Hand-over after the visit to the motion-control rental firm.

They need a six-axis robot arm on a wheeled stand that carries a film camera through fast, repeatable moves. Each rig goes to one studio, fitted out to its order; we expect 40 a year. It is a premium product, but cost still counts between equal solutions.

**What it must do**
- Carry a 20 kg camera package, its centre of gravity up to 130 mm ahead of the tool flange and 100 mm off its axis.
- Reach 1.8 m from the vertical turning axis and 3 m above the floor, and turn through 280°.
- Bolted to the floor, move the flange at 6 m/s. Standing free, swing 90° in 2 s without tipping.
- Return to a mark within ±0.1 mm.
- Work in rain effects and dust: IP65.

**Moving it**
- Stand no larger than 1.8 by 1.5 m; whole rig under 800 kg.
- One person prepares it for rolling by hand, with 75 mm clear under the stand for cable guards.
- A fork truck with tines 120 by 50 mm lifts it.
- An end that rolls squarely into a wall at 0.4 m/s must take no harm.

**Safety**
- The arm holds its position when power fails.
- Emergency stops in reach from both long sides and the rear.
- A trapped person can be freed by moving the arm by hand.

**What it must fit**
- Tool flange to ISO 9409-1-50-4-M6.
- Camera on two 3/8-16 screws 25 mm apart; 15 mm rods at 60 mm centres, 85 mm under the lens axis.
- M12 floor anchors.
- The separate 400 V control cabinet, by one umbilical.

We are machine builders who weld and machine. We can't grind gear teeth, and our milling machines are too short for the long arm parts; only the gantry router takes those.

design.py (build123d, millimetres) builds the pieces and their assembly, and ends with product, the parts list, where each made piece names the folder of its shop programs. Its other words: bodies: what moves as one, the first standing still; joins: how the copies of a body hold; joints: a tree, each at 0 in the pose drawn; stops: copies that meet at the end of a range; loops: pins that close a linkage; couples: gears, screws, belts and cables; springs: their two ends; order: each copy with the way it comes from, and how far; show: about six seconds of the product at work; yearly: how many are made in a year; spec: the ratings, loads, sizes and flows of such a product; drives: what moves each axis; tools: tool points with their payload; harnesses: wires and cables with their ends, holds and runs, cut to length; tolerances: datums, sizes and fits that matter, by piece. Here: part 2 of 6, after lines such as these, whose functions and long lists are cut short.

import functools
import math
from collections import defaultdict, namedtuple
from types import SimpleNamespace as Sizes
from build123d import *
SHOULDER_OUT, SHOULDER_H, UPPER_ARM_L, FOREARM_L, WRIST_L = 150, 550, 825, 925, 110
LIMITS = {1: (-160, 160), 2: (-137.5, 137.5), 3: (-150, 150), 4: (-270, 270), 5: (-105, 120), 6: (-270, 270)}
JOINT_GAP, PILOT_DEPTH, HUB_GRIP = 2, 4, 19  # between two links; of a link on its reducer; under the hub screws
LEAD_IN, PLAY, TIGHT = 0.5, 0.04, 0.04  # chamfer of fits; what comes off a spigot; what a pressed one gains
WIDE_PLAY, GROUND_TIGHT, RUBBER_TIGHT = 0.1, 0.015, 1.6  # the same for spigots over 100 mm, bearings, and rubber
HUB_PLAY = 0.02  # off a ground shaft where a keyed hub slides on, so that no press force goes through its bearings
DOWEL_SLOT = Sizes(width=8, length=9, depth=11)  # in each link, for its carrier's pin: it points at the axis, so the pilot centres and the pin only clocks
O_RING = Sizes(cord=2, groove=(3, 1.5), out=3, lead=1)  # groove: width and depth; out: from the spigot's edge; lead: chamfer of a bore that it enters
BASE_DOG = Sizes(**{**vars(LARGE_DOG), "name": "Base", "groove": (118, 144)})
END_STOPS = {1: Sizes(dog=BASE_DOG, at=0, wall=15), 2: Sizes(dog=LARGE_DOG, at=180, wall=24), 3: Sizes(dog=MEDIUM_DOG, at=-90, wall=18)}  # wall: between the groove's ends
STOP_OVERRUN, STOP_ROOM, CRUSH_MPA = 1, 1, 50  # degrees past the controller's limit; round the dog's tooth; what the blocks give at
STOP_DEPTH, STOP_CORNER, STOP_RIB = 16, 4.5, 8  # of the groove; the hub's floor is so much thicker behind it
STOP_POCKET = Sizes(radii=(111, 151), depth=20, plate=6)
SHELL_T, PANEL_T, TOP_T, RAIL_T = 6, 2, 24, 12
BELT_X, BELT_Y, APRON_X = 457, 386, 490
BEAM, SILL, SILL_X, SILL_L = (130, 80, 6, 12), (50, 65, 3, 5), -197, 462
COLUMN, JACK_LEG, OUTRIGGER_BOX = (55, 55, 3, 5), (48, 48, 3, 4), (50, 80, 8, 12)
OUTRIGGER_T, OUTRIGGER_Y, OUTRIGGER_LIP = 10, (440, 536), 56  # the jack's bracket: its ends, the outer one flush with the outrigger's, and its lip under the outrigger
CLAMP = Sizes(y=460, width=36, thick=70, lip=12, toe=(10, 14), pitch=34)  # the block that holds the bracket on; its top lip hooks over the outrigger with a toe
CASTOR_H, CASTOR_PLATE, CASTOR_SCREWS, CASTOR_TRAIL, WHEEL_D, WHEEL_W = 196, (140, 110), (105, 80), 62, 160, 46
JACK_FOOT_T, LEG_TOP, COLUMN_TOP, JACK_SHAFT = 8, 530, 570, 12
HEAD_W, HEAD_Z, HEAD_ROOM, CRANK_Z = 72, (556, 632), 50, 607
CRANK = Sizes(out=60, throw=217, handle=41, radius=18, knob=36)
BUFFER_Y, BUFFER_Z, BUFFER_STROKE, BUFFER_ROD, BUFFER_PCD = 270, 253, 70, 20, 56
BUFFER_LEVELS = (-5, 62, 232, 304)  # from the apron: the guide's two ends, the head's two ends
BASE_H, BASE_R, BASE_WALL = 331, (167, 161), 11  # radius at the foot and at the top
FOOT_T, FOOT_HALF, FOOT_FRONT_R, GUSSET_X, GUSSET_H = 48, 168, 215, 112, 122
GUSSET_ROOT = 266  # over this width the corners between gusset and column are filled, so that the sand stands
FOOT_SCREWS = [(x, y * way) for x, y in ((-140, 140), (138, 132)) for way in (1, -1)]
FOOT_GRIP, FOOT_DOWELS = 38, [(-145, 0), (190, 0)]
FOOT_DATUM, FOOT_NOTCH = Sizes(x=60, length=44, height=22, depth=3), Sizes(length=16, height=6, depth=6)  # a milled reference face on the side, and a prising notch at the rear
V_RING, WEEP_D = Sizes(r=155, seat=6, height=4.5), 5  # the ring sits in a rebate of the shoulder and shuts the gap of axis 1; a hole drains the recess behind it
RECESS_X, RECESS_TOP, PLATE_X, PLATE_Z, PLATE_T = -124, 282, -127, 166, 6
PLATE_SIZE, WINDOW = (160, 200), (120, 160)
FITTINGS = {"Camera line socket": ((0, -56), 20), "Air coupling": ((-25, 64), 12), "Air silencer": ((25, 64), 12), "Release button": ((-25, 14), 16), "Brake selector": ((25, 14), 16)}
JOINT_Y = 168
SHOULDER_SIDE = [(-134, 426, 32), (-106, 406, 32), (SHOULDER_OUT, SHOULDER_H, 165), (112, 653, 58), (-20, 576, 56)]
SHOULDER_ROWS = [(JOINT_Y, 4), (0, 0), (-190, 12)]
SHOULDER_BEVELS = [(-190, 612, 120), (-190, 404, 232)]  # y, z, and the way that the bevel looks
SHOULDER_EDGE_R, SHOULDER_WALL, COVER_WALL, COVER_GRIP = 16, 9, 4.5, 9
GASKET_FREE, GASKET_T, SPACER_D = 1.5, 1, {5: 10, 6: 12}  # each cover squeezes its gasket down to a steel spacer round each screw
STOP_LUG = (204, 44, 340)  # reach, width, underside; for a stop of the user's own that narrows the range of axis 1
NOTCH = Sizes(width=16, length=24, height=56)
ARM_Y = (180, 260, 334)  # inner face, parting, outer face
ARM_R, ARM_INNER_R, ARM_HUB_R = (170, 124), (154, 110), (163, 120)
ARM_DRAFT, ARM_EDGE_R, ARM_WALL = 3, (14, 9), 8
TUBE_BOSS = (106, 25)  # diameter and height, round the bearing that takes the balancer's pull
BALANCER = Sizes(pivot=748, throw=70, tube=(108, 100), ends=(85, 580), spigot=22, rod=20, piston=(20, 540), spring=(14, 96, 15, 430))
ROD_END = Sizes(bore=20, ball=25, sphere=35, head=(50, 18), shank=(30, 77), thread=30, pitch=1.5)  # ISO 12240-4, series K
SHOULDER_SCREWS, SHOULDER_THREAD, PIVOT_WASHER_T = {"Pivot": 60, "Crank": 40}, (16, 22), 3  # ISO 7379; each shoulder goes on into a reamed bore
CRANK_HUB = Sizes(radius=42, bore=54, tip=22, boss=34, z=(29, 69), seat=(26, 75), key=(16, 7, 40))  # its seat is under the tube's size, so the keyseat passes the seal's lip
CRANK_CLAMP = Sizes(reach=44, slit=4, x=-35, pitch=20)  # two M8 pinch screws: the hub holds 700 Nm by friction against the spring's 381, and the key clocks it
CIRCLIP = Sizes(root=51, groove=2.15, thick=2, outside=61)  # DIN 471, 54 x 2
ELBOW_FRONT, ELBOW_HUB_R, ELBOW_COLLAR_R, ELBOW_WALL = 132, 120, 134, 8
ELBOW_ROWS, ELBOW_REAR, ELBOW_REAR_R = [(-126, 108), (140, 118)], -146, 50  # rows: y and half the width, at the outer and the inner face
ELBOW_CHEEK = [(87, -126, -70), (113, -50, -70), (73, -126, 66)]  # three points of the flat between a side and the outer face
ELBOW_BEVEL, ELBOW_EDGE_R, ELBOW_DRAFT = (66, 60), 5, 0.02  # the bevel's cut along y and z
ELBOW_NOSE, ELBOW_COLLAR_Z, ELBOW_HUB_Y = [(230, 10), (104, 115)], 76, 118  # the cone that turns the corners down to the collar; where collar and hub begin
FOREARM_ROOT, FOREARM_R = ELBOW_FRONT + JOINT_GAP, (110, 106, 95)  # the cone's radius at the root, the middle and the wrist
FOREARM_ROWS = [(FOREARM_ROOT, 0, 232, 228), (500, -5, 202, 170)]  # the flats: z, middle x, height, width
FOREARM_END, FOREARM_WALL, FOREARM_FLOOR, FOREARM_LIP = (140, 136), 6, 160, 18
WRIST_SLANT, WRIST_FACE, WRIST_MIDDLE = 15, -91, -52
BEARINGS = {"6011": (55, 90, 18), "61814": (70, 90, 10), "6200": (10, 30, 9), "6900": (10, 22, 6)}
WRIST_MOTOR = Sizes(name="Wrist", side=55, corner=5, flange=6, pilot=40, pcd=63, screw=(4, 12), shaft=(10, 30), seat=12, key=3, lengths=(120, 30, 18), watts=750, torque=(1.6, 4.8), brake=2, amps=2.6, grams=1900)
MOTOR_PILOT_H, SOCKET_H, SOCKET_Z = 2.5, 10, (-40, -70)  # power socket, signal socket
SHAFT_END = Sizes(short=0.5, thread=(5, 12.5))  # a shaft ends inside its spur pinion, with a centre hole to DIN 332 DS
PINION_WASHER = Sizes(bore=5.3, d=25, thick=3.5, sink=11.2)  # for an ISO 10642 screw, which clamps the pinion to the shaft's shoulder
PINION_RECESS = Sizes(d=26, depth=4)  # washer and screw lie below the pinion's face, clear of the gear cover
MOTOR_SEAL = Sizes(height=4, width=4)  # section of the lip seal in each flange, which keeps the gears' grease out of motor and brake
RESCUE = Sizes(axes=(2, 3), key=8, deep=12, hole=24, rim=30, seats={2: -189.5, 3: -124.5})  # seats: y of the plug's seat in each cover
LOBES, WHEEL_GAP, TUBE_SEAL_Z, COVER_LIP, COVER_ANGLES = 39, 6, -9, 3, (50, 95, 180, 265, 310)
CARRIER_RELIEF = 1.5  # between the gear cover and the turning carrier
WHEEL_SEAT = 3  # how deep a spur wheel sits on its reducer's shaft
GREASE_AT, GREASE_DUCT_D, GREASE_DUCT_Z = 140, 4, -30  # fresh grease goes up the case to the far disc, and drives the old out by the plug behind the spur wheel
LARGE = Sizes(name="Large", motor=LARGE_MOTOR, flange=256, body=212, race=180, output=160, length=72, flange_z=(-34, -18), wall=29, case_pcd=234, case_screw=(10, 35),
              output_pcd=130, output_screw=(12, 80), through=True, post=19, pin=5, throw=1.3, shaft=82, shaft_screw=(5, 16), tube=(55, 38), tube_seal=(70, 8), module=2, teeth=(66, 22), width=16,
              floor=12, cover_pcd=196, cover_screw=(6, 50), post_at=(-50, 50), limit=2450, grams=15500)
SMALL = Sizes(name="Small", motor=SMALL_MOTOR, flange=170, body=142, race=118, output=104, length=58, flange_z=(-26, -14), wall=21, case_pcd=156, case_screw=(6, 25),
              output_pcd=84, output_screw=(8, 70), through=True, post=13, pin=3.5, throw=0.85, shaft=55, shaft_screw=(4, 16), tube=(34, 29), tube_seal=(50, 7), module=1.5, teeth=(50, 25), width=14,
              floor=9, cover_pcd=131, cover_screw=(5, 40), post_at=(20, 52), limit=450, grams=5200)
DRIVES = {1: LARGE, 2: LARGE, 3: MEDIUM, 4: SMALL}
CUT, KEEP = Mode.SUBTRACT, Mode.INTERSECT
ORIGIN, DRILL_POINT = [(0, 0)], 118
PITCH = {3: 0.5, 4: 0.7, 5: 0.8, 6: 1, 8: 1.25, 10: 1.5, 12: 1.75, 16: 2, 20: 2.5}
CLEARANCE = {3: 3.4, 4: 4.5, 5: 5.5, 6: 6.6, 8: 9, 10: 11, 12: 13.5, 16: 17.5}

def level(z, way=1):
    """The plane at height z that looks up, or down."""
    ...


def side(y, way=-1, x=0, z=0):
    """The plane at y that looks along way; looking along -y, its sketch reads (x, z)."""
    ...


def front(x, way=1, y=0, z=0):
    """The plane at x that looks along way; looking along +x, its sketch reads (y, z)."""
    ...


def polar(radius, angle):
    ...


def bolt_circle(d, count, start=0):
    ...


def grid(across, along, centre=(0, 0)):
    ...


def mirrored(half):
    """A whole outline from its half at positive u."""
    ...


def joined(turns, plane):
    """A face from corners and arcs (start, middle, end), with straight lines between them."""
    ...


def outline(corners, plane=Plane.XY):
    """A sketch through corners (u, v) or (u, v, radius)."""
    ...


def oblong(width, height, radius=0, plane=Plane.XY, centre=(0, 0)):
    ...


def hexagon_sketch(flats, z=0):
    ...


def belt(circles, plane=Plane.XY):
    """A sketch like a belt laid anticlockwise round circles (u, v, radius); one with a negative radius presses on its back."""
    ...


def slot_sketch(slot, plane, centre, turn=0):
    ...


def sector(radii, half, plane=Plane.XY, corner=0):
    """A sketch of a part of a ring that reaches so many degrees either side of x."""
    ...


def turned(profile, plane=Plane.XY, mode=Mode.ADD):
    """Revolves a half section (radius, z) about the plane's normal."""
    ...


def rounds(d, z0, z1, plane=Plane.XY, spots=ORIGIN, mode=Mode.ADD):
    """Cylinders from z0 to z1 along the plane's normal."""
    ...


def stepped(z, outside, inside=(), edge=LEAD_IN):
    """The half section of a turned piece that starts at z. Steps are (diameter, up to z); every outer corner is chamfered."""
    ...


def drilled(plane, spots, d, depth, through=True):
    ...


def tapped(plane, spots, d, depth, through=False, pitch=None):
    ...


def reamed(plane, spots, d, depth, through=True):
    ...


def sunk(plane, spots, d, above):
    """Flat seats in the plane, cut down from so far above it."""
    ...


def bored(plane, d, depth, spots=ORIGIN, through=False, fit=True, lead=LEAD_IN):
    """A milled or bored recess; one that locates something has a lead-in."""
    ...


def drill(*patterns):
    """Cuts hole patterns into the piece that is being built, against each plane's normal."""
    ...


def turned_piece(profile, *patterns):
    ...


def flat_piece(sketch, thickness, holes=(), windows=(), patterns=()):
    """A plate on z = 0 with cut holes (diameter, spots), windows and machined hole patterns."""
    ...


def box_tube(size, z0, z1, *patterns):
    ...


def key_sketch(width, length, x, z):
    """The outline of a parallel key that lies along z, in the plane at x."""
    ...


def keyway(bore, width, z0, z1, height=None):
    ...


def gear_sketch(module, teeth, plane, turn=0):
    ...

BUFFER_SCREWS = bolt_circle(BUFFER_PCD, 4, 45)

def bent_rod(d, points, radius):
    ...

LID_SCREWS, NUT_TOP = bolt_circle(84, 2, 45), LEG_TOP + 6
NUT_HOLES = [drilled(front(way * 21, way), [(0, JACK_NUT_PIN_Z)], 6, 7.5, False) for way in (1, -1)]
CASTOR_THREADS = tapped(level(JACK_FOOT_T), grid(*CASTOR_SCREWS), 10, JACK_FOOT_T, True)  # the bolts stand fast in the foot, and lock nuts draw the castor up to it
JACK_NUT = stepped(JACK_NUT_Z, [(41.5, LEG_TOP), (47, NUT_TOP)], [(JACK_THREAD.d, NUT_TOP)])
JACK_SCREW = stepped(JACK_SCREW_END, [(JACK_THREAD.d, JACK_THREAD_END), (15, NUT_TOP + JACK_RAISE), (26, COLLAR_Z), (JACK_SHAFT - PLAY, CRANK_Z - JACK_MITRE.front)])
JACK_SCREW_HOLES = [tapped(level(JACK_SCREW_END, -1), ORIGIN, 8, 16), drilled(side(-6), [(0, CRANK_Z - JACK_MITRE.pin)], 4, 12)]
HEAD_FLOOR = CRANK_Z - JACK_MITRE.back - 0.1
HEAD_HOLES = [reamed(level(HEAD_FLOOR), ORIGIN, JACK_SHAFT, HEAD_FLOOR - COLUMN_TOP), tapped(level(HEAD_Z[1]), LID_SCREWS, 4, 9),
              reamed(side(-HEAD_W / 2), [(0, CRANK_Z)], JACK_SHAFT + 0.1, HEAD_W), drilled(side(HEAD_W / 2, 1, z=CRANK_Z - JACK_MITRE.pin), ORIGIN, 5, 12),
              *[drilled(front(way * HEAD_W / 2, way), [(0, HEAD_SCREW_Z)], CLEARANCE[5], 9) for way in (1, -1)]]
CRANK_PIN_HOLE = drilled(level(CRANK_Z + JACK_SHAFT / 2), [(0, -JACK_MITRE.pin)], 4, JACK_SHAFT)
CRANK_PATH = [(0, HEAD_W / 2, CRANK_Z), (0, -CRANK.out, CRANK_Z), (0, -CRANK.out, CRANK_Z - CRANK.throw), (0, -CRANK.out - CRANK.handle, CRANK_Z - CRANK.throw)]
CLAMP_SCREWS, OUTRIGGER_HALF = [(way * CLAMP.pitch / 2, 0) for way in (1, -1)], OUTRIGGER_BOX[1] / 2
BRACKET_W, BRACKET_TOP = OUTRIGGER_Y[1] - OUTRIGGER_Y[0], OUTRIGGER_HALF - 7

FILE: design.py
BRACKET_HOLES = drilled(front(OUTRIGGER_T), grid(CLAMP.pitch, sum(OUTRIGGER_Y) - 2 * CLAMP.y), CLEARANCE[10], OUTRIGGER_T)  # for either hand; the other pair is plug-welded to the column
OUTRIGGER_HOLES = tapped(front(OUTRIGGER_BOX[0] / 2, z=CLAMP.y), CLAMP_SCREWS, 10, OUTRIGGER_BOX[2], True)
CLAMP_HOLES = drilled(front(OUTRIGGER_T + CLAMP.thick), CLAMP_SCREWS, CLEARANCE[10], CLAMP.thick)


def make_outrigger_plate():
    """The bracket on the column. The outrigger lies in its folded lip."""
    t, r, low = OUTRIGGER_T, OUTRIGGER_BOX[3], -OUTRIGGER_HALF
    with BuildPart() as bracket:
        extrude(outline([(0, BRACKET_TOP), (0, low, r), (-OUTRIGGER_LIP, low), (-OUTRIGGER_LIP, low - t), (t, low - t, r + t), (t, BRACKET_TOP)]), BRACKET_W / 2, both=True)
        drill(BRACKET_HOLES)
    return bracket.part


def clamp_sketch():
    inner, outer, top, (toe, drop) = OUTRIGGER_T, OUTRIGGER_T + CLAMP.thick, OUTRIGGER_HALF, CLAMP.toe
    hook = -OUTRIGGER_BOX[0] - 1
    return outline([(inner, -top, 2), (outer, -top, 6), (outer, top + CLAMP.lip, 4), (hook - toe, top + CLAMP.lip, 4), (hook - toe, top - drop, 2), (hook, top - drop, 4), (hook, top, 6.5), (inner, top, 6.5)])


def make_jack_clamp():
    with BuildPart() as clamp:
        extrude(clamp_sketch(), CLAMP.width / 2, both=True)
        drill(CLAMP_HOLES)
    return clamp.part


def make_outrigger_box():
    """Carries the beam's outer face on to the jack."""
    return box_tube(OUTRIGGER_BOX, BELT_Y + SHELL_T, OUTRIGGER_Y[1], OUTRIGGER_HOLES)


def make_outrigger_cap():
    """Closes the beam's end, behind the outrigger."""
    width, height, wall, radius = BEAM
    return flat_piece(oblong(width - 2 * wall - 0.2, height - 2 * wall - 0.2, radius - wall), wall, [(wall, [((width - OUTRIGGER_BOX[0]) / 2, 0)])])


def make_jack_foot():
    return flat_piece(oblong(*CASTOR_PLATE, 10), JACK_FOOT_T, [(CLEARANCE[10], ORIGIN)], patterns=[CASTOR_THREADS])


def make_jack_nut():
    return turned_piece(JACK_NUT, *NUT_HOLES)


def make_jack_screw():
    return turned_piece(JACK_SCREW, *JACK_SCREW_HOLES)


def head_socket():
    return oblong(COLUMN[0] + 0.4, COLUMN[1] + 0.4, COLUMN[3] + 0.4, level(HEAD_Z[0]))


def head_room():
    return oblong(HEAD_ROOM + 0.2, HEAD_ROOM + 0.2, 9, level(HEAD_Z[1]))


def make_jack_head():
    """A gearbox that sits over the column's end."""
    with BuildPart() as head:
        extrude(oblong(HEAD_W, HEAD_W, 5, level(HEAD_Z[0])), HEAD_Z[1] - HEAD_Z[0])
        extrude(head_socket(), COLUMN_TOP - HEAD_Z[0], mode=CUT)
        extrude(head_room(), HEAD_FLOOR - HEAD_Z[1], mode=CUT)
        drill(*HEAD_HOLES)
    return head.part


def make_jack_lid():
    return flat_piece(oblong(HEAD_W, HEAD_W, 5), PANEL_T, [(CLEARANCE[4], LID_SCREWS)])


def make_jack_crank():
    with BuildPart() as crank:
        add(bent_rod(JACK_SHAFT, CRANK_PATH, CRANK.radius))
        drill(CRANK_PIN_HOLE)
    return crank.part


KNOB_THREAD, CRANK_THREAD_L = tapped(level(-15, -1), ORIGIN, JACK_SHAFT, 20), 18
CRANK_THREAD = {"male": True, "d": JACK_SHAFT, "pitch": PITCH[JACK_SHAFT], "from": CRANK_PATH[-1], "to": Vector(CRANK_PATH[-1]) + (0, CRANK_THREAD_L, 0)}


def make_crank_knob():
    with BuildPart() as knob:
        Sphere(CRANK.knob / 2)
        split(bisect_by=KNOB_THREAD.plane, keep=Keep.BOTTOM)
        drill(KNOB_THREAD)
    return knob.part


def make_castor_plate():
    with BuildPart() as plate:
        extrude(oblong(*CASTOR_PLATE, 10, level(CASTOR_H)), -6)
        turned(stepped(CASTOR_H - 31, [(34, CASTOR_H - 27.1), (20, CASTOR_H - 13), (88, CASTOR_H - 6)], edge=0))
        rounds(CLEARANCE[10], CASTOR_H - 6, CASTOR_H, spots=grid(*CASTOR_SCREWS), mode=CUT)
    return plate.part


def make_castor_fork():
    top, under, axle, inner = CASTOR_H - 13, CASTOR_H - 27, WHEEL_D / 2, WHEEL_W / 2 + 4
    with BuildPart() as fork:
        turned([(10.05, under), (50, under), (50, top, 6), (10.05, top)])
        for way in (1, -1):
            extrude(belt([(-30, under - 2, 5), (CASTOR_TRAIL - 4, axle, 20), (CASTOR_TRAIL + 8, axle, 20), (78, under - 2, 5)], side(way * inner)), -way * 5)
        extrude(outline([(40, under - 4), (84, under - 4), (112, 156), (132, 156), (146, 166), (144, 171), (130, 163), (114, 165), (86, under + 5), (40, under + 5)], side(0)), inner, both=True)
        rounds(20, -inner - 10, inner + 10, side(0), [(CASTOR_TRAIL, axle)])
    return fork.part


def make_castor_wheel():
    rim, half = WHEEL_D / 2 - 14, WHEEL_W / 2
    face = [(10.05, half + 3.8), (22, half + 3.8), (25, 9, 3), (rim - 9, 9, 3), (rim - 6, half), (rim, half)]
    return turned_piece(face + [(r, -z, *more) for r, z, *more in face[::-1]])


def make_castor_tyre():
    r, half = WHEEL_D / 2, WHEEL_W / 2
    return turned_piece([(r - 14, -half), (r, -half, 6), (r, half, 6), (r - 14, half)])


# ======== Track buffers: z points out of the apron ========

BUFFER_GUIDE = stepped(BUFFER_LEVELS[0], [(32, 0), (70, 10), (40, BUFFER_LEVELS[1])], [(BUFFER_ROD, BUFFER_LEVELS[1])])
BUFFER_GUIDE_HOLES = drilled(level(10), BUFFER_SCREWS, CLEARANCE[6], 10)
BUFFER_PLUNGER = stepped(BUFFER_LEVELS[0] - 20, [(12, BUFFER_LEVELS[0] - 5), (9.5, BUFFER_LEVELS[0] - 2), (12, BUFFER_LEVELS[0]), (BUFFER_ROD - 0.08, BUFFER_LEVELS[1] + BUFFER_STROKE),
                                                 (23, BUFFER_LEVELS[2]), (9.5, BUFFER_LEVELS[2] + 3), (12, BUFFER_LEVELS[2] + 18)])


def make_buffer_guide():
    return turned_piece(BUFFER_GUIDE, BUFFER_GUIDE_HOLES)


def make_buffer_rod():
    return turned_piece(BUFFER_PLUNGER)


def make_buffer_head():
    return turned_piece(stepped(BUFFER_LEVELS[2], [(48, BUFFER_LEVELS[3])], edge=3), bored(level(BUFFER_LEVELS[2], -1), 12, 22, fit=False))


def make_spring(wire, outer, length):
    return make_ring(outer - 2 * wire, outer, length)


# ======== Drives of axes 1 to 4: servo motor, spur stage, hollow cycloidal reducer ========

def centres(drive):
    return drive.module * sum(drive.teeth) / 2


def ratio(drive):
    return LOBES * drive.teeth[0] / drive.teeth[1]


def wheel_levels(drive):
    return -drive.length - WHEEL_GAP - drive.width, -drive.length - WHEEL_GAP


def motor_level(drive):
    return wheel_levels(drive)[0] - 3 - drive.floor


def case_screws(drive):
    return bolt_circle(drive.case_pcd, 8, 22.5)


def output_screws(drive):
    return bolt_circle(drive.output_pcd, 8, 22.5)


def output_dowel(drive):
    return [(drive.output_pcd / 2, 0)]


def cover_screws(drive):
    return [polar(drive.cover_pcd / 2, angle) for angle in COVER_ANGLES]


def wheel_screws(drive):
    return bolt_circle((drive.shaft + drive.tube[0] + 3) / 2, 6 if drive is LARGE else 4, 45)


def motor_screws(motor, centre=(0, 0)):
    return [(centre[0] + u, centre[1] + v) for u, v in bolt_circle(motor.pcd, 4, 45)]


def case_holes(drive):
    return tapped(level(-drive.length, -1), cover_screws(drive), drive.cover_screw[0], 15)


def carrier_holes(drive):
    """A link is bolted through its carrier from behind, or screwed into it."""
    d = drive.output_screw[0]
    if drive.through:
        return [drilled(level(0), output_screws(drive), CLEARANCE[d], drive.length), sunk(level(d - drive.length, -1), output_screws(drive), 1.5 * d + 2, d)]
    return [tapped(level(0), output_screws(drive), d, 23)]


def shaft_holes(drive):
    return tapped(level(wheel_levels(drive)[1] - 3, -1), wheel_screws(drive), drive.shaft_screw[0], 12)


def disc_levels(drive):
    low, high = 14 - drive.length, -28
    return (low + 0.1, (low + high) / 2 - 0.5), ((low + high) / 2 + 0.5, high - 0.1)


def pilot_ring(drive):
    """Radius and level of the O-ring between the case and its casting."""
    return (drive.body - O_RING.groove[1]) / 2, drive.flange_z[0] - 2 * O_RING.out


def face_ring(drive):
    """The same of that between the carrier and its link, outside the screws."""
    return drive.output / 2 - O_RING.out, -O_RING.groove[1] / 2


def grease_inlet(drive):
    return [polar(drive.cover_pcd / 2, GREASE_AT)]


def make_reducer_case(drive):
    """The ring housing with its forty pins."""
    (low, _), (_, high) = disc_levels(drive)
    with BuildPart() as case:
        turned(stepped(-drive.length, [(drive.body - WIDE_PLAY, drive.flange_z[0]), (drive.flange, drive.flange_z[1]), (drive.body - 4, -7)], [(drive.race, -7)]))
        rounds(drive.pin, low, high, spots=bolt_circle(drive.race, LOBES + 1))
        turned(grid(*O_RING.groove[::-1], pilot_ring(drive)), mode=CUT)
        rounds(GREASE_DUCT_D, -GREASE_DUCT_D / 2, drive.length, level(GREASE_DUCT_Z, -1), grease_inlet(drive), CUT)
        rounds(GREASE_DUCT_D - 0.5, drive.race / 2 - 1, drive.cover_pcd / 2, Plane((0, 0, GREASE_DUCT_Z), z_dir=polar(1, -GREASE_AT)), mode=CUT)
        drill(drilled(level(drive.flange_z[1]), case_screws(drive), CLEARANCE[drive.case_screw[0]], drive.flange_z[1] - drive.flange_z[0]), case_holes(drive))
    return case.part


def make_reducer_carrier(drive):
    """The output: two flanges, and eight posts that pass through the discs."""
    (low, _), (_, high) = disc_levels(drive)
    with BuildPart() as carrier:
        turned(stepped(high + 0.1, [(drive.output - PLAY, 0)], [(drive.shaft + 0.06, -17.9), (drive.tube[0] + 1, TUBE_SEAL_Z), (drive.tube_seal[0], 0)]))
        turned(stepped(-drive.length, [(drive.output - PLAY, low - 0.1)], [(drive.shaft + 0.06, low - 0.1)]))
        rounds(drive.post, low - 0.1, high + 0.1, spots=output_screws(drive))
        turned(grid(*O_RING.groove, face_ring(drive)), mode=CUT)
        drill(*carrier_holes(drive), reamed(level(0), output_dowel(drive), 8, 10, False))
    return carrier.part


def make_reducer_bearing(drive):
    return turned_piece(stepped(0, [(drive.race, 12)], [(drive.output, 12)], 0), drilled(level(12), bolt_circle((drive.race + drive.output) / 2, 12), 4, 12))


def make_reducer_shaft(drive):
    """The hollow input shaft with two opposed eccentrics."""
    with BuildPart() as shaft:
        turned(stepped(wheel_levels(drive)[1] - 3, [(drive.shaft - PLAY, -18)]))
        for way, levels in zip((1, -1), disc_levels(drive)):
            rounds(drive.shaft + 5, *levels, spots=[(way * drive.throw, 0)])
        rounds(drive.tube[0] + 3, motor_level(drive), 0, mode=CUT)
        drill(shaft_holes(drive))
    return shaft.part


def make_cycloid_disc(drive):
    def flank(t):
        pins, r = LOBES + 1, drive.race / 2
        path = Vector(polar(r, t)) - Vector(polar(drive.throw, pins * t))
        normal = (Vector(polar(r, t)) - Vector(polar(drive.throw * pins, pins * t))).normalized()
        return path - normal * (drive.pin / 2 + 0.08)
    low, high = disc_levels(drive)[0]
    arcs = [[flank(360 * (k + f) / LOBES) for f in span] for k in range(LOBES) for span in ((-0.14, 0, 0.14), (0.14, 0.5, 0.86))]
    return flat_piece(joined(arcs, Plane.XY), high - low, [(drive.shaft + 5.08, ORIGIN), (drive.post + 2 * drive.throw + 0.1, output_screws(drive))])


def wheel_blank(drive):
    low, high = wheel_levels(drive)
    return stepped(low, [(drive.module * (drive.teeth[0] + 2), high)], [(drive.shaft + 2, low + drive.shaft_screw[0]), (drive.tube[0] + 3, high - WHEEL_SEAT), (drive.shaft, high)], 0.3)


def toothed(blank, module, teeth, turn=0):
    """Adds a turned blank with its teeth to the piece that is being built."""
    low, high = min(z for _, z in blank), max(z for _, z in blank)
    tip = module * (teeth + 2) / 2
    extrude(gear_sketch(module, teeth, level(low), turn), high - low)
    turned([(r + (r > tip - 0.4), z) for r, z in blank], mode=KEEP)


def spur_wheel_holes(drive):
    d = drive.shaft_screw[0]
    return drilled(level(wheel_levels(drive)[0] + d, -1), wheel_screws(drive), CLEARANCE[d], drive.width - d - WHEEL_SEAT)


def make_spur_wheel(drive):
    with BuildPart() as wheel:
        toothed(wheel_blank(drive), drive.module, drive.teeth[0])
        drill(spur_wheel_holes(drive))
    return wheel.part


def pinion_length(drive):
    return drive.motor.seat + PINION_RECESS.depth


def pinion_blank(drive):
    motor, length = drive.motor, pinion_length(drive)
    return stepped(0, [(drive.module * (drive.teeth[1] + 2), length)], [(motor.shaft[0], motor.seat), (PINION_RECESS.d, length)], 0.3)


def make_pinion(drive):
    with BuildPart() as pinion:
        toothed(pinion_blank(drive), drive.module, drive.teeth[1])
        keyway(drive.motor.shaft[0], drive.motor.key, 0, drive.motor.seat)
    return pinion.part


TUBE_SCREWS, TUBE_DOWELS = ([polar(40, angle) for angle in angles] for angles in ((90, 150, 210, 270), (120, 240)))
TUBE_FLANGE = (100, 8, 31)  # diameter, thickness, flat beside the motor


def gear_cover_sketch(drive, z):
    motor = drive.motor
    reach = motor.side / 2 - motor.corner
    return belt([(0, 0, drive.body / 2 + 4), (centres(drive) + reach, -reach, motor.corner), (centres(drive) + reach, reach, motor.corner)], level(z))


def grease_hole(drive):
    return tapped(level(motor_level(drive), -1), [(7 - drive.module * drive.teeth[0] / 2, 0)], 8, drive.floor, True)


def tube_spigot(drive):
    return drive.tube[0] + 1


def gear_cover_holes(drive):
    motor, top, at = drive.motor, COVER_LIP - drive.length, (centres(drive), 0)
    back, floor = level(motor_level(drive), -1), motor_level(drive) + drive.floor
    holes = [bored(level(top), drive.body, COVER_LIP), bored(level(-drive.length), drive.output + 4, CARRIER_RELIEF, fit=False),
             bored(level(-drive.length - CARRIER_RELIEF), drive.module * (drive.teeth[0] + 2) + 4, -drive.length - CARRIER_RELIEF - floor, fit=False),
             bored(level(floor), tube_spigot(drive), drive.floor, through=True), drilled(back, cover_screws(drive), CLEARANCE[drive.cover_screw[0]], -drive.length - motor_level(drive)),
             bored(back, motor.pilot, 3, [at]), bored(back.offset(-3), drive.module * (drive.teeth[1] + 2) + 3, drive.floor + drive.width + 2, [at], fit=False),
             tapped(back, motor_screws(motor, at), motor.screw[0], motor.screw[1] - motor.flange + 2), grease_hole(drive),
             tapped(back, grease_inlet(drive), 6, 8), drilled(back, grease_inlet(drive), GREASE_DUCT_D, -drive.length - motor_level(drive))]
    if drive.post_at:
        holes.append(tapped(back, [(drive.post_at[0], -drive.post_at[1])], 8, 13))
    if drive is LARGE:
        holes += [tapped(back, TUBE_SCREWS, 8, drive.floor, True), reamed(back, TUBE_DOWELS, 8, 8.7, False)]
    return holes


def make_gear_cover(drive):
    """Closes the grease room behind the reducer and carries the motor and the cable tube."""
    with BuildPart() as cover:
        extrude(gear_cover_sketch(drive, motor_level(drive)), COVER_LIP - drive.length - motor_level(drive))
        drill(*gear_cover_holes(drive))
    return cover.part


def tube_section(drive):
    d, bore, back = *drive.tube, motor_level(drive)
    if drive is LARGE:
        (step, end), seat, clip = CRANK_HUB.seat, CRANK_HUB.bore - PLAY, CRANK_HUB.z[1]
        section = stepped(back - TUBE_FLANGE[1], [(TUBE_FLANGE[0], back), (tube_spigot(drive) - PLAY, back + drive.floor), (d, step), (seat, end)], [(bore, end)], 1)
        k = section.index((seat / 2, step)) + 1
        return [*section[:k], (seat / 2, clip), (CIRCLIP.root / 2, clip), (CIRCLIP.root / 2, clip + CIRCLIP.groove), (seat / 2, clip + CIRCLIP.groove), *section[k:]]
    return stepped(back - 3, [(d + 5, back), (tube_spigot(drive) + TIGHT, back + drive.floor), (d - 0.1, 24)], [(bore, 24)], 0.8)


TUBE_BACK = level(motor_level(LARGE) - TUBE_FLANGE[1], -1)
TUBE_HOLES = [drilled(TUBE_BACK, TUBE_SCREWS, CLEARANCE[8], TUBE_FLANGE[1]), reamed(TUBE_BACK, TUBE_DOWELS, 8, TUBE_FLANGE[1])]
TUBE_KEYSEAT = (CRANK_HUB.key[0], 2 * CRANK_HUB.key[2], CRANK_HUB.bore / 2 - 0.6 * CRANK_HUB.key[1], CRANK_HUB.z[1])


def make_cable_tube(drive):
    """Keeps the harness off the input shaft; in axis 2 it also carries the balancer's crank."""
    with BuildPart() as tube:
        turned(tube_section(drive))
        if drive is LARGE:
            extrude(oblong(40, TUBE_FLANGE[0], 0, level(motor_level(drive)), (TUBE_FLANGE[2] + 20, 0)), -TUBE_FLANGE[1], mode=CUT)
            extrude(key_sketch(*TUBE_KEYSEAT), 10, mode=CUT)
            drill(*TUBE_HOLES)
    return tube.part


def motor_levels(motor):
    """Where the winding, brake and resolver housings end behind the flange."""
    return [-sum(motor.lengths[:k]) for k in (1, 2, 3)]


def motor_seal(motor):
    """Bore, outside diameter and width of the seal on the shaft's shoulder."""
    bore = motor.shaft[0] + 3
    return bore, bore + 2 * MOTOR_SEAL.height, MOTOR_SEAL.width


def make_motor_stator(motor):
    """Flange, housing and winding, with the seats of both bearings and the shaft seal, and the two sockets."""
    end, half, notch = motor_levels(motor)[0], motor.side / 2, motor.pcd / math.sqrt(8) - motor.screw[0]
    with BuildPart() as stator:
        extrude(oblong(motor.side, motor.side, motor.corner), end)
        for corner in grid(2 * notch + half, 2 * notch + half):
            extrude(oblong(half, half, motor.screw[0] / 2, level(-motor.flange), corner), end, mode=CUT)
        rounds(motor.pilot - PLAY, 0, MOTOR_PILOT_H)
        rounds(CLEARANCE[motor.screw[0]], -motor.flange, 0, spots=motor_screws(motor), mode=CUT)
        turned(stepped(end, [(2 * motor.shaft[0] + 6, end + 10), (0.56 * motor.side, -12), (2 * motor.shaft[0] + 6, -2), (motor_seal(motor)[1], MOTOR_PILOT_H)], edge=0), mode=CUT)
        for z, size in zip(SOCKET_Z, ((12, 12), (25, 9))):
            extrude(oblong(*size, 1, side(half, 1, z=z)), SOCKET_H)
    return stator.part


def cranked(motor):
    """Whether the rear shaft end takes the hand crank."""
    return motor in [DRIVES[axis].motor for axis in RESCUE.axes]


def centre_thread(motor):
    return tapped(level(motor.shaft[1] - SHAFT_END.short), ORIGIN, *SHAFT_END.thread)


def make_motor_rotor(motor):
    """Shaft with its key, magnets, brake disc and resolver rotor."""
    (d, length), (winding, brake, end) = motor.shaft, motor_levels(motor)
    seat, screwed = length - motor.seat, motor is not WRIST_MOTOR
    with BuildPart() as rotor:
        turned(stepped(end + 5, [(20, brake - 3), (d, winding - 10), (0.62 * motor.side, winding - 6), (d + 3, winding + 10), (d + 6, winding + 16),
                                 (0.54 * motor.side, -18), (d + 6, -12), (d + 3, seat), (d - HUB_PLAY, length - SHAFT_END.short * screwed)], edge=0))
        extrude(key_sketch(motor.key, length - seat - 2, 0, (length + seat) / 2), d / 2 + 0.4 * motor.key)
        if screwed:
            drill(centre_thread(motor))
        if cranked(motor):
            extrude(hexagon_sketch(RESCUE.key, end + 5), RESCUE.deep, mode=CUT)
    return rotor.part


def make_pinion_washer():
    r, rim, sink, top = PINION_WASHER.bore / 2, PINION_WASHER.d / 2, PINION_WASHER.sink / 2, PINION_WASHER.thick
    return turned_piece([(r, 0), (rim, 0), (rim, top - LEAD_IN), (rim - LEAD_IN, top), (sink, top), (r, top - sink + r)])


def make_motor_bearing(motor):
    return make_ring(motor.shaft[0] + 3.04, 2 * motor.shaft[0] + 6, 9.9)

def make_motor_brake(motor):
    winding, end, _ = motor_levels(motor)
    return turned_piece(stepped(end, [(0.9 * motor.side, winding)], [(motor.shaft[0] + 2, winding - 10.2), (0.66 * motor.side, winding - 5.8), (motor.shaft[0] + 8, winding)], 0))


def make_motor_resolver(motor):
    _, brake, end = motor_levels(motor)
    return turned_piece(stepped(end, [(0.5 * motor.side + 18, brake)], [(RESCUE.key + 4 if cranked(motor) else 0, end + 3), (21, brake)], 1))


# ======== Balancer of axis 2: z runs from its pivot to the crank pin ========

def balancer_pins(z):
    return [Plane(Rot(0, 0, angle) * front(BALANCER.tube[0] / 2, z=z).location) for angle in (45, 135, 225, 315)]


BALANCER_PIN_Z = [BALANCER.ends[0] + 13, BALANCER.ends[1] - 13]
BALANCER_TUBE_HOLES = [drilled(plane, ORIGIN, 8, 6) for z in BALANCER_PIN_Z for plane in balancer_pins(z)]
END_CAP_HOLES = [[drilled(plane.offset(-4), ORIGIN, 8, 17, False) for plane in balancer_pins(z)] for z in BALANCER_PIN_Z]
BALANCER_FOOT = stepped(ROD_END.shank[1] - ROD_END.thread + 2, [(20, ROD_END.shank[1] - 5), (17.7, ROD_END.shank[1]), (BALANCER.tube[0], BALANCER.ends[0]), (BALANCER.tube[1] - 0.3, BALANCER.ends[0] + BALANCER.spigot)])
BALANCER_GLAND = stepped(BALANCER.ends[1] - BALANCER.spigot, [(BALANCER.tube[1] - 0.3, BALANCER.ends[1]), (BALANCER.tube[0], BALANCER.ends[1] + 8)], [(23, BALANCER.ends[1] + 8)])
PISTON = stepped(0, [(BALANCER.tube[1] - 0.4, BALANCER.piston[0]), (66, BALANCER.piston[0] + 10)], [(BALANCER.rod, BALANCER.piston[0] + 10)])
PISTON_THREAD = tapped(level(0, -1), ORIGIN, BALANCER.rod, BALANCER.piston[0] + 10, True, ROD_END.pitch)
PULL_ROD_Z = (-14, BALANCER.piston[1] - ROD_END.shank[1] + ROD_END.thread - 2)  # from the piston's back
PULL_ROD = stepped(PULL_ROD_Z[0], [(BALANCER.rod, PULL_ROD_Z[1])], edge=1)
PIN_SEAT_Y = ARM_Y[1] - ROD_END.ball / 2
CRANK_TOP = PIN_SEAT_Y - JOINT_Y - JOINT_GAP - PILOT_DEPTH
CRANK_PIN, CRANK_PIN_DEPTH = [(0, -BALANCER.throw)], SHOULDER_SCREWS["Crank"] - ROD_END.ball + 1
CRANK_HOLES = [bored(level(CRANK_HUB.z[1]), CRANK_HUB.bore, CRANK_HUB.z[1] - CRANK_HUB.z[0], through=True), bored(level(CRANK_TOP), ROD_END.bore, CRANK_PIN_DEPTH, CRANK_PIN),
               tapped(level(CRANK_TOP - CRANK_PIN_DEPTH), CRANK_PIN, SHOULDER_THREAD[0], CRANK_TOP - CRANK_PIN_DEPTH - CRANK_HUB.z[0], True)]
PINCH_SEAT, PINCH_SCREWS = side(CRANK_HUB.radius, 1, CRANK_CLAMP.x, sum(CRANK_HUB.z) / 2), bolt_circle(CRANK_CLAMP.pitch, 2, 90)
PINCH_HOLES = [drilled(PINCH_SEAT, PINCH_SCREWS, CLEARANCE[8], CRANK_HUB.radius), tapped(PINCH_SEAT.offset(-CRANK_HUB.radius - CRANK_CLAMP.slit / 2), PINCH_SCREWS, 8, 18)]
PULL_ROD_THREADS = (BALANCER.piston[0] + 28, ROD_END.thread + 13)  # with the arm upright, the rod end's lock nut runs back onto the gland and parks the spring


def make_balancer_tube():
    return turned_piece(stepped(BALANCER.ends[0], [(BALANCER.tube[0], BALANCER.ends[1])], [(BALANCER.tube[1], BALANCER.ends[1])], 0), *BALANCER_TUBE_HOLES)


def make_balancer_foot():
    return turned_piece(BALANCER_FOOT, *END_CAP_HOLES[0])


def make_balancer_gland():
    return turned_piece(BALANCER_GLAND, *END_CAP_HOLES[1])


def make_balancer_piston():
    return turned_piece(PISTON)


def make_pull_rod():
    return turned_piece(PULL_ROD)


def crank_sketch():
    ears = [(3 - CRANK_CLAMP.reach, y, 3) for y in (CRANK_HUB.radius - 3, -CRANK_HUB.bore / 2)]
    return belt([(0, 0, CRANK_HUB.radius), *ears, (0, -BALANCER.throw, CRANK_HUB.tip)], level(CRANK_HUB.z[0]))


def make_balancer_crank():
    """Clamped and keyed to the cable tube of axis 2, behind a circlip, so that its pin stays upright over the axis."""
    low, high = CRANK_HUB.z
    with BuildPart() as crank:
        extrude(crank_sketch(), high - low)
        rounds(CRANK_HUB.boss, high, CRANK_TOP, spots=CRANK_PIN)
        drill(*CRANK_HOLES, *PINCH_HOLES)
        extrude(oblong(CRANK_CLAMP.reach, CRANK_CLAMP.slit, 0, level(low), (-CRANK_CLAMP.reach / 2, 0)), high - low, mode=CUT)
        keyway(CRANK_HUB.bore, CRANK_HUB.key[0], low, high, CRANK_HUB.key[1])
    return crank.part


def make_crank_key():
    """Round at the end that goes in first, so that it bears over the crank's whole width."""
    with BuildPart() as key:
        extrude(key_sketch(*TUBE_KEYSEAT), CRANK_HUB.key[1])
        split(bisect_by=level(CRANK_HUB.z[1]), keep=Keep.BOTTOM)
    return key.part


def make_circlip():
    lugs = [polar(CIRCLIP.outside / 2 - 1, way * 169) for way in (1, -1)]
    with BuildPart() as clip:
        extrude(sector((CIRCLIP.root / 2, CIRCLIP.outside / 2), 169), CIRCLIP.thick)
        rounds(7, 0, CIRCLIP.thick, spots=lugs)
        rounds(2.5, 0, CIRCLIP.thick, spots=lugs, mode=CUT)
    return clip.part


ROD_END_THREAD = tapped(level(ROD_END.shank[1]), ORIGIN, 20, ROD_END.thread, pitch=ROD_END.pitch)


def make_rod_end():
    with BuildPart() as end:
        rounds(ROD_END.head[0], -ROD_END.head[1] / 2, ROD_END.head[1] / 2, side(0))
        turned([(0, 18), (8, 18), (ROD_END.shank[0] / 2, 34), (ROD_END.shank[0] / 2, ROD_END.shank[1]), (0, ROD_END.shank[1])])
        Sphere(ROD_END.sphere / 2 + 0.03, rotation=(90, 0, 0), mode=CUT)
        drill(ROD_END_THREAD)
    return end.part


def make_rod_end_ball():
    with BuildPart() as ball:
        Sphere(ROD_END.sphere / 2)
        turned(stepped(-ROD_END.ball / 2, [(ROD_END.head[0], ROD_END.ball / 2)], [(ROD_END.bore, ROD_END.ball / 2)], 0), mode=KEEP)
    return ball.part


# ======== The outer bodies of the links; with a wall, each gives the room inside ========

def base_radius(z):
    return BASE_R[0] + (BASE_R[1] - BASE_R[0]) * z / BASE_H


@functools.cache
def base_body():
    with BuildPart() as body:
        turned([(0, 0), (FOOT_FRONT_R, 0), (FOOT_FRONT_R - 1.5, FOOT_T + 6), (BASE_R[1] - 2, GUSSET_H), (0, GUSSET_H)])
        loft([oblong(500 - 2 * lean, 2 * (FOOT_HALF + 1 - lean), 20, level(z), (250 - FOOT_HALF - 1, 0)) for z, lean in ((0, 0), (GUSSET_H, 2.5))], mode=KEEP)
        with BuildPart(mode=CUT):
            extrude(outline([(-250, FOOT_T), (GUSSET_X, FOOT_T, 5), (GUSSET_X + 3, GUSSET_H + 5), (-250, GUSSET_H + 5)], side(0)), 250, both=True)
            extrude(oblong(60, GUSSET_ROOT, 0, centre=(GUSSET_X, 0)), GUSSET_H + 10, taper=3, mode=CUT)
        turned([(0, 0), (BASE_R[0], 0), (BASE_R[1], BASE_H), (0, BASE_H)])
    return body.part


@functools.cache
def shoulder_head(wall=0):
    with BuildPart() as head:
        rows = [(y - math.copysign(wall, y) * bool(y), inset + wall) for y, inset in SHOULDER_ROWS]
        loft([belt([(x, z, r - inset) for x, z, r in SHOULDER_SIDE], side(y)) for y, inset in rows], ruled=True)
        faces = head.faces().sort_by(Axis.Y)
        fillet(faces[0].edges() + faces[-1].edges(), SHOULDER_EDGE_R - wall)
        for y, z, angle in SHOULDER_BEVELS:
            bevel = Plane((0, y, z), z_dir=(0, *polar(1, angle))).offset(-wall)
            split(bisect_by=bevel, keep=Keep.BOTTOM)
            if angle < 180:
                fillet(head.faces().sort_by(Axis(bevel.origin, bevel.z_dir))[-1].edges(), SHOULDER_EDGE_R - 2 - wall)
    return head.part


@functools.cache
def shoulder_body():
    reach, width, underside = STOP_LUG
    with BuildPart() as body:
        add(shoulder_head())
        turned([(0, BASE_H + JOINT_GAP), (BASE_R[1], BASE_H + JOINT_GAP), (BASE_R[1], 412), (140, 430), (0, 430)])
        extrude(outline([(140, underside), (reach, underside, 5), (reach, 410), (140, 410)], side(0)), width / 2, both=True, taper=2)
    return body.part


def arm_section(radii, inset, y):
    return belt([(0, 0, radii[0] - inset), (0, UPPER_ARM_L, radii[1] - inset)], side(y))


@functools.cache
def upper_arm_body(wall=0):
    inner, parting, outer = ARM_Y
    with BuildPart() as body:
        loft([arm_section(ARM_INNER_R, wall + ARM_DRAFT, inner + wall), arm_section(ARM_INNER_R, wall, parting - 22 + wall / 2),
              arm_section(ARM_R, wall + 1, parting - 8 + wall / 2), arm_section(ARM_R, wall, parting), arm_section(ARM_R, wall + ARM_DRAFT, outer - wall)], ruled=True)
        for end, radius in zip((0, -1), ARM_EDGE_R):
            fillet(body.faces().sort_by(Axis.Y)[end].edges(), max(radius - wall, 4))
        for z, r in zip((0, UPPER_ARM_L), ARM_HUB_R):
            face = JOINT_Y + JOINT_GAP + 3 * wall
            turned([(0, face), (r - 2 - wall, face), (r - wall, parting + 10), (0, parting + 10)], side(0, 1, z=z))
    return body.part


def elbow_section(x, wall):
    """The outer face, the bevel and the inner face at so far from the parting."""
    outer, inner = ELBOW_ROWS[0][0], ELBOW_ROWS[-1][0]
    ease, (along, up) = wall + ELBOW_DRAFT * abs(x), ELBOW_BEVEL
    knee = Vector(outer + ease, ELBOW_REAR + up + ease * math.tan(math.atan2(along, up) / 2))
    heel = knee + Vector(along, -up) * 1.2
    return outline([(knee.X, 180), (knee.X, knee.Y), (heel.X, heel.Y), (inner - ease, heel.Y, ELBOW_REAR_R + 20 - wall), (inner - ease, 180)], front(x))


def elbow_back(y, half, wall):
    """The two sides and the rear face."""
    rear = ELBOW_REAR + wall
    return outline([(0, rear), *mirrored([(half - wall, rear + ELBOW_DRAFT * half, ELBOW_REAR_R - wall), (half - wall, 170)])], side(y))


@functools.cache
def elbow_head(wall=0):
    a, b, c = map(Vector, ELBOW_CHEEK)
    with BuildPart() as head:
        loft([elbow_back(y + math.copysign(1, y), half, wall) for y, half in ELBOW_ROWS], ruled=True)
        loft([elbow_section(x, wall) for x in (0, 130)], ruled=True, mode=KEEP)
        split(bisect_by=Plane(a, z_dir=(b - a).cross(c - a)).offset(-wall), keep=Keep.BOTTOM)
        faces = [face for face in head.faces() if face.normal_at().Y < -0.5]
        fillet({edge for face in faces for edge in face.edges() if edge.center().X > 1 and edge.center().Z < ELBOW_FRONT}, max(ELBOW_EDGE_R - wall, 3))
        mirror(about=Plane.YZ)
        turned([(0, -200), (ELBOW_NOSE[0][0], -200), *[(r, z - 1.3 * wall) for r, z in (*ELBOW_NOSE, (0, ELBOW_NOSE[1][1]))]], mode=KEEP)
    return head.part


def elbow_collar(wall=0):
    r, start = ELBOW_COLLAR_R - wall, ELBOW_COLLAR_Z + wall
    return [(0, start - 6), (r - 34, start - 6), (r - 2, start), (r, start + 2), (r, ELBOW_FRONT), (0, ELBOW_FRONT)]


@functools.cache
def elbow_body():
    with BuildPart() as body:
        add(elbow_head())
        turned([(0, ELBOW_HUB_Y - 24), (ELBOW_HUB_R - 20, ELBOW_HUB_Y - 24), (ELBOW_HUB_R, ELBOW_HUB_Y), (ELBOW_HUB_R, JOINT_Y), (0, JOINT_Y)], side(0, 1))
        turned(elbow_collar())
    return body.part


WRIST_SEAT = Pos(0, 0, FOREARM_L) * Rot(0, -WRIST_SLANT, 0)
FOREARM_FACE = Plane(WRIST_SEAT * Pos(WRIST_MIDDLE, 0, WRIST_FACE))


def forearm_section(height, width, plane):
    """The four flats; top and bottom lean away from the parting."""
    x, y = height / 2 - width / 100, width / 2
    return outline([(height / 2, 0), (x, y), (-x, y), (-height / 2, 0), (-x, -y), (x, -y)], plane)


@functools.cache
def forearm_body(wall=0):
    rows = [(Plane((x, 0, z)), *size) for z, x, *size in FOREARM_ROWS] + [(FOREARM_FACE, *FOREARM_END)]
    with BuildPart() as body:
        loft([forearm_section(height - 2 * wall, width - 2 * wall, plane) for plane, height, width in rows])
        loft([Face(Wire.make_circle(r - wall, plane)) for r, plane in zip(FOREARM_R, (level(FOREARM_ROOT - 1), rows[1][0], Plane(FOREARM_FACE.origin + (-2, 0, 25))))], mode=KEEP)
    return body.part


# ======== The links: sand castings, machined where they meet a drive ========

OUTPUT_Y = JOINT_Y + JOINT_GAP + PILOT_DEPTH
OUTPUT_FACE = {1: level(BASE_H + JOINT_GAP + PILOT_DEPTH), 2: side(OUTPUT_Y, 1, SHOULDER_OUT, SHOULDER_H), 3: side(OUTPUT_Y, 1), 4: level(ELBOW_FRONT + JOINT_GAP + PILOT_DEPTH)}
ARM_HUBS = [side(OUTPUT_Y, 1), side(OUTPUT_Y, 1, z=UPPER_ARM_L)]
HUB_FACE = {1: OUTPUT_FACE[1], 2: ARM_HUBS[0], 3: ARM_HUBS[1], 4: OUTPUT_FACE[4]}  # the same faces in the links on the carriers
RIM_Z = -JOINT_GAP - PILOT_DEPTH  # where the link round a reducer's case ends


def case_seat(axis):
    """Recess, pilot bore and screw ring for a reducer's case. The threads lie outside its O-ring, so they are blind."""
    drive, face = DRIVES[axis], OUTPUT_FACE[axis]
    seat = face.offset(drive.flange_z[0])
    return [bored(face.offset(RIM_Z), drive.flange + 2, RIM_Z - drive.flange_z[0], fit=False), bored(seat, drive.body, drive.wall, through=True, lead=O_RING.lead),
            tapped(seat, case_screws(drive), drive.case_screw[0], drive.case_screw[1] + drive.flange_z[0] - drive.flange_z[1] + drive.case_screw[0] / 4 + 0.2)]


def inner_face(axis):
    """The plane in which the wall that carries a reducer ends inside its link."""
    return OUTPUT_FACE[axis].offset(DRIVES[axis].flange_z[0] - DRIVES[axis].wall)


def hub_seat(drive, face, bearing=None):
    """Pilot recess, cable bore or bearing seat, and screw ring of the link that a reducer turns."""
    back, d = Plane(face.origin, face.x_dir, -face.z_dir), drive.output_screw[0]
    thick = FOREARM_FLOOR - face.origin.Z if drive is SMALL else HUB_GRIP + 1
    bores = [bored(back, drive.tube[0] + 14, thick, through=True, fit=False)]
    if bearing:
        _, outside, width = BEARINGS[bearing]
        bores = [bored(back, outside - GROUND_TIGHT, width), bored(back.offset(-width), outside - 10, TUBE_BOSS[1] - width, through=True, fit=False)]
    holes = [bored(back.offset(PILOT_DEPTH), drive.output, PILOT_DEPTH), *bores]
    if drive.through:
        return holes + [tapped(back, output_screws(drive), d, thick, True)]
    return holes + [drilled(back, output_screws(drive), CLEARANCE[d], thick), sunk(face.offset(HUB_GRIP), output_screws(drive), 2 * d + 2, 2)]


def dowel_slot(axis):
    return slot_sketch(DOWEL_SLOT, HUB_FACE[axis], output_dowel(DRIVES[axis])[0])


def cut_dowel_slot(axis):
    extrude(dowel_slot(axis), DOWEL_SLOT.depth, dir=HUB_FACE[axis].z_dir, mode=CUT)


def stop_frame(axis, faces):
    """The output face in the link with the dog or in that with the groove, with x toward the dog at mid-travel."""
    return Plane(faces[axis].location * Rot(0, 0, END_STOPS[axis].at))


def half_angle(dog, thickness):
    """Half the angle that a tooth or wall takes up in the middle of the groove."""
    return math.degrees(thickness / sum(dog.groove))


def dog_screws(dog):
    return [(dog.screws[0], way * dog.screws[1]) for way in (1, -1)]


def dog_foot(dog, plane=Plane.XY, play=0):
    inner, outer = dog.foot
    return oblong(outer - inner - play, dog.width - play, STOP_CORNER, plane.offset(RIM_Z), ((inner + outer) / 2, 0))


def dog_tooth(dog):
    return sector((dog.groove[0] + STOP_ROOM, dog.groove[1] - STOP_ROOM), half_angle(dog, dog.tooth), level(RIM_Z), 1)


DOG_SEAT = level(RIM_Z - 6)


def dog_holes(dog):
    return [sunk(DOG_SEAT, dog_screws(dog), 10.5, 6), drilled(DOG_SEAT, dog_screws(dog), CLEARANCE[6], dog.thick - 6)]


def make_stop_dog(dog):
    """Its foot is let into the casting, whose pocket takes the blow."""
    with BuildPart() as piece:
        extrude(dog_foot(dog, play=WIDE_PLAY), -dog.thick)
        extrude(dog_tooth(dog), JOINT_GAP + STOP_DEPTH - STOP_ROOM, dir=(0, 0, 1))
        drill(*dog_holes(dog))
    return piece.part


def dog_pocket(axis):
    return dog_foot(END_STOPS[axis].dog, stop_frame(axis, OUTPUT_FACE))


def dog_threads(axis):
    dog = END_STOPS[axis].dog
    return tapped(stop_frame(axis, OUTPUT_FACE).offset(RIM_Z - dog.thick), dog_screws(dog), 6, 18)


def cut_dog_pocket(axis):
    extrude(dog_pocket(axis), -END_STOPS[axis].dog.thick, mode=CUT)


def block_angles(axis):
    """Where the dog's flank meets a crush block, and where the groove ends behind it."""
    stop = END_STOPS[axis]
    return LIMITS[axis][1] + STOP_OVERRUN + half_angle(stop.dog, stop.dog.tooth), 180 - half_angle(stop.dog, stop.wall)


def stop_groove_sketch(axis, corner=STOP_CORNER):
    return sector(END_STOPS[axis].dog.groove, block_angles(axis)[1], stop_frame(axis, HUB_FACE).offset(-PILOT_DEPTH), corner)


def cut_stop_groove(axis):
    extrude(stop_groove_sketch(axis), STOP_DEPTH, dir=HUB_FACE[axis].z_dir, mode=CUT)


def hub_floor(axis, radius):
    """The inner side of a hub's floor, from the axis outward; it rises over the end stop's groove."""
    inner, floor = (STOP_POCKET.radii if axis == 1 else END_STOPS[axis].dog.groove)[0], HUB_GRIP + 1
    return [(0, floor), (inner - 2 * STOP_RIB, floor), (inner - STOP_RIB, floor + STOP_RIB), (radius, floor + STOP_RIB)]


def make_crush_block(axis):
    (inner, outer), (start, end) = END_STOPS[axis].dog.groove, block_angles(axis)
    with BuildPart() as block:
        extrude(sector((inner + WIDE_PLAY, outer - WIDE_PLAY), (end - start) / 2, corner=STOP_CORNER), STOP_DEPTH, dir=(0, 0, 1))
    return block.part


POCKET_MOUTH = Plane(stop_frame(1, HUB_FACE).offset(-PILOT_DEPTH).location * Rot(0, 0, 180))
POCKET_FILL = (STOP_POCKET.radii[0] + WIDE_PLAY, STOP_POCKET.radii[1] - WIDE_PLAY)  # radii of the long block and its strike plates
POCKET_HALF, STRIKE_HALF = 180 - block_angles(1)[0], half_angle(BASE_DOG, STOP_POCKET.plate)
LONG_BLOCK_HALF = POCKET_HALF - 2 * half_angle(BASE_DOG, STOP_POCKET.plate + WIDE_PLAY)


def stop_pocket_sketch(corner=STOP_CORNER):
    return sector(STOP_POCKET.radii, POCKET_HALF, POCKET_MOUTH, corner)


def make_long_crush_block():
    with BuildPart() as block:
        extrude(sector(POCKET_FILL, LONG_BLOCK_HALF), STOP_POCKET.depth, dir=(0, 0, 1))
    return block.part


def strike_plate_sketch():
    face = sector(POCKET_FILL, STRIKE_HALF)
    return face.fillet_2d(STOP_CORNER, face.vertices().sort_by(Axis.Y)[-2:])


def make_strike_plate():
    """Spreads the dog's blow over the long crush block; its round edges lie in the pocket's corners."""
    with BuildPart() as plate:
        extrude(strike_plate_sketch(), STOP_POCKET.depth, dir=(0, 0, 1))
    return plate.part


def cover_seat(split_plane, spots):
    return tapped(split_plane, spots, 6, 14)


def cover_holes(split_plane, spots):
    rim = Plane(split_plane.offset(GASKET_T).origin, split_plane.x_dir, -split_plane.z_dir)
    return drilled(rim, [(u, -v) for u, v in spots], CLEARANCE[6], COVER_GRIP - GASKET_T)


def notch_ends(spots):
    return [(Vector(spot), Vector(spot) + Vector(polar(NOTCH.length, angle))) for spot, angle in spots.items()]


def cut_notches(plane, spots, width, height):
    for ends in notch_ends(spots):
        extrude(belt([(end.X, end.Y, width / 2) for end in ends], plane), height, mode=CUT)


# ---- Base
PLATE_FACE = front(PLATE_X, -1, z=PLATE_Z)
PLATE_SCREWS = [(u * (PLATE_SIZE[0] / 2 - 10), v * (PLATE_SIZE[1] / 2 - 10)) for u in (1, -1) for v in (-1, 0, 1)]
FOOT_SEATS = sunk(level(FOOT_GRIP), FOOT_SCREWS, 28, GUSSET_H - FOOT_GRIP)
WEEP_HOLE = drilled(side(BASE_R[0], 1, z=OUTPUT_FACE[1].origin.Z + LARGE.flange_z[0] + WEEP_D / 2 + 0.2), ORIGIN, WEEP_D, BASE_R[0] - LARGE.flange / 2)
BASE_HOLES = [*case_seat(1), dog_threads(1), WEEP_HOLE, FOOT_SEATS, drilled(level(0, -1), FOOT_SCREWS, CLEARANCE[16], FOOT_GRIP),
              reamed(level(0, -1), FOOT_DOWELS, 12, 18, False), tapped(PLATE_FACE, PLATE_SCREWS, 5, BASE_WALL + RECESS_X - PLATE_X, True)]
PLATE_HOLES = drilled(level(PLATE_T), PLATE_SCREWS, CLEARANCE[5], PLATE_T)
FITTING_HOLES = [tapped(level(PLATE_T), [at], d, PLATE_T, True, 1) for at, d in FITTINGS.values()]


def base_recess():
    """The flat at the back of the column, round the pad of the connector plate."""
    with BuildPart() as recess:
        extrude(outline([(-200, FOOT_T), (RECESS_X, FOOT_T, 5), (RECESS_X, RECESS_TOP, 5), (-200, RECESS_TOP)], side(0)), 125, both=True)
        extrude(oblong(PLATE_SIZE[0] + 4, PLATE_SIZE[1] + 4, 10, PLATE_FACE), -5, mode=CUT)
    return recess.part


def base_room():
    top = inner_face(1).origin.Z
    with BuildPart() as room:
        turned([(0, -10), (BASE_R[0] - BASE_WALL, -10), (base_radius(top) - BASE_WALL, top, 8), (0, top)])
        split(bisect_by=front(RECESS_X + BASE_WALL))
        extrude(oblong(*WINDOW, 12, PLATE_FACE), 20, both=True)
    return room.part


def foot_recesses():
    """The datum face and the notch, each as the two ends of a 16 mm cutter's way."""
    return ([(FOOT_DATUM.x + way * FOOT_DATUM.length / 2, FOOT_DATUM.depth - FOOT_HALF - 8, FOOT_DATUM.height) for way in (1, -1)],
            [(FOOT_NOTCH.depth - FOOT_HALF - 8, way * FOOT_NOTCH.length / 2, FOOT_NOTCH.height) for way in (1, -1)])


def make_base():
    with BuildPart() as base:
        add(base_body())
        add([base_recess(), base_room()], mode=CUT)
        for ends in foot_recesses():
            extrude(belt([(x, y, 8) for x, y, _ in ends]), ends[0][2], mode=CUT)
        cut_dog_pocket(1)
        drill(*BASE_HOLES)
    return base.part


def make_rating_plate(width, low, high):
    """A blank foil plate that lies on the column's near side."""
    sweep_angle = math.degrees(width / base_radius(low))
    section = outline([(base_radius(z) + out, z) for out, z in ((0, low), (0.5, low), (0.5, high), (0, high))], Plane.XZ)
    with BuildPart() as plate:
        revolve(section.rotate(Axis.Z, -90 - sweep_angle / 2), Axis.Z, sweep_angle)
    return plate.part


def make_connector_plate():
    return flat_piece(oblong(*PLATE_SIZE, 8), PLATE_T, patterns=[*FITTING_HOLES, PLATE_HOLES])


def make_plate_gasket():
    return flat_piece(oblong(*PLATE_SIZE, 8), GASKET_FREE, [(SPACER_D[5], PLATE_SCREWS)], [oblong(*WINDOW, 12)])
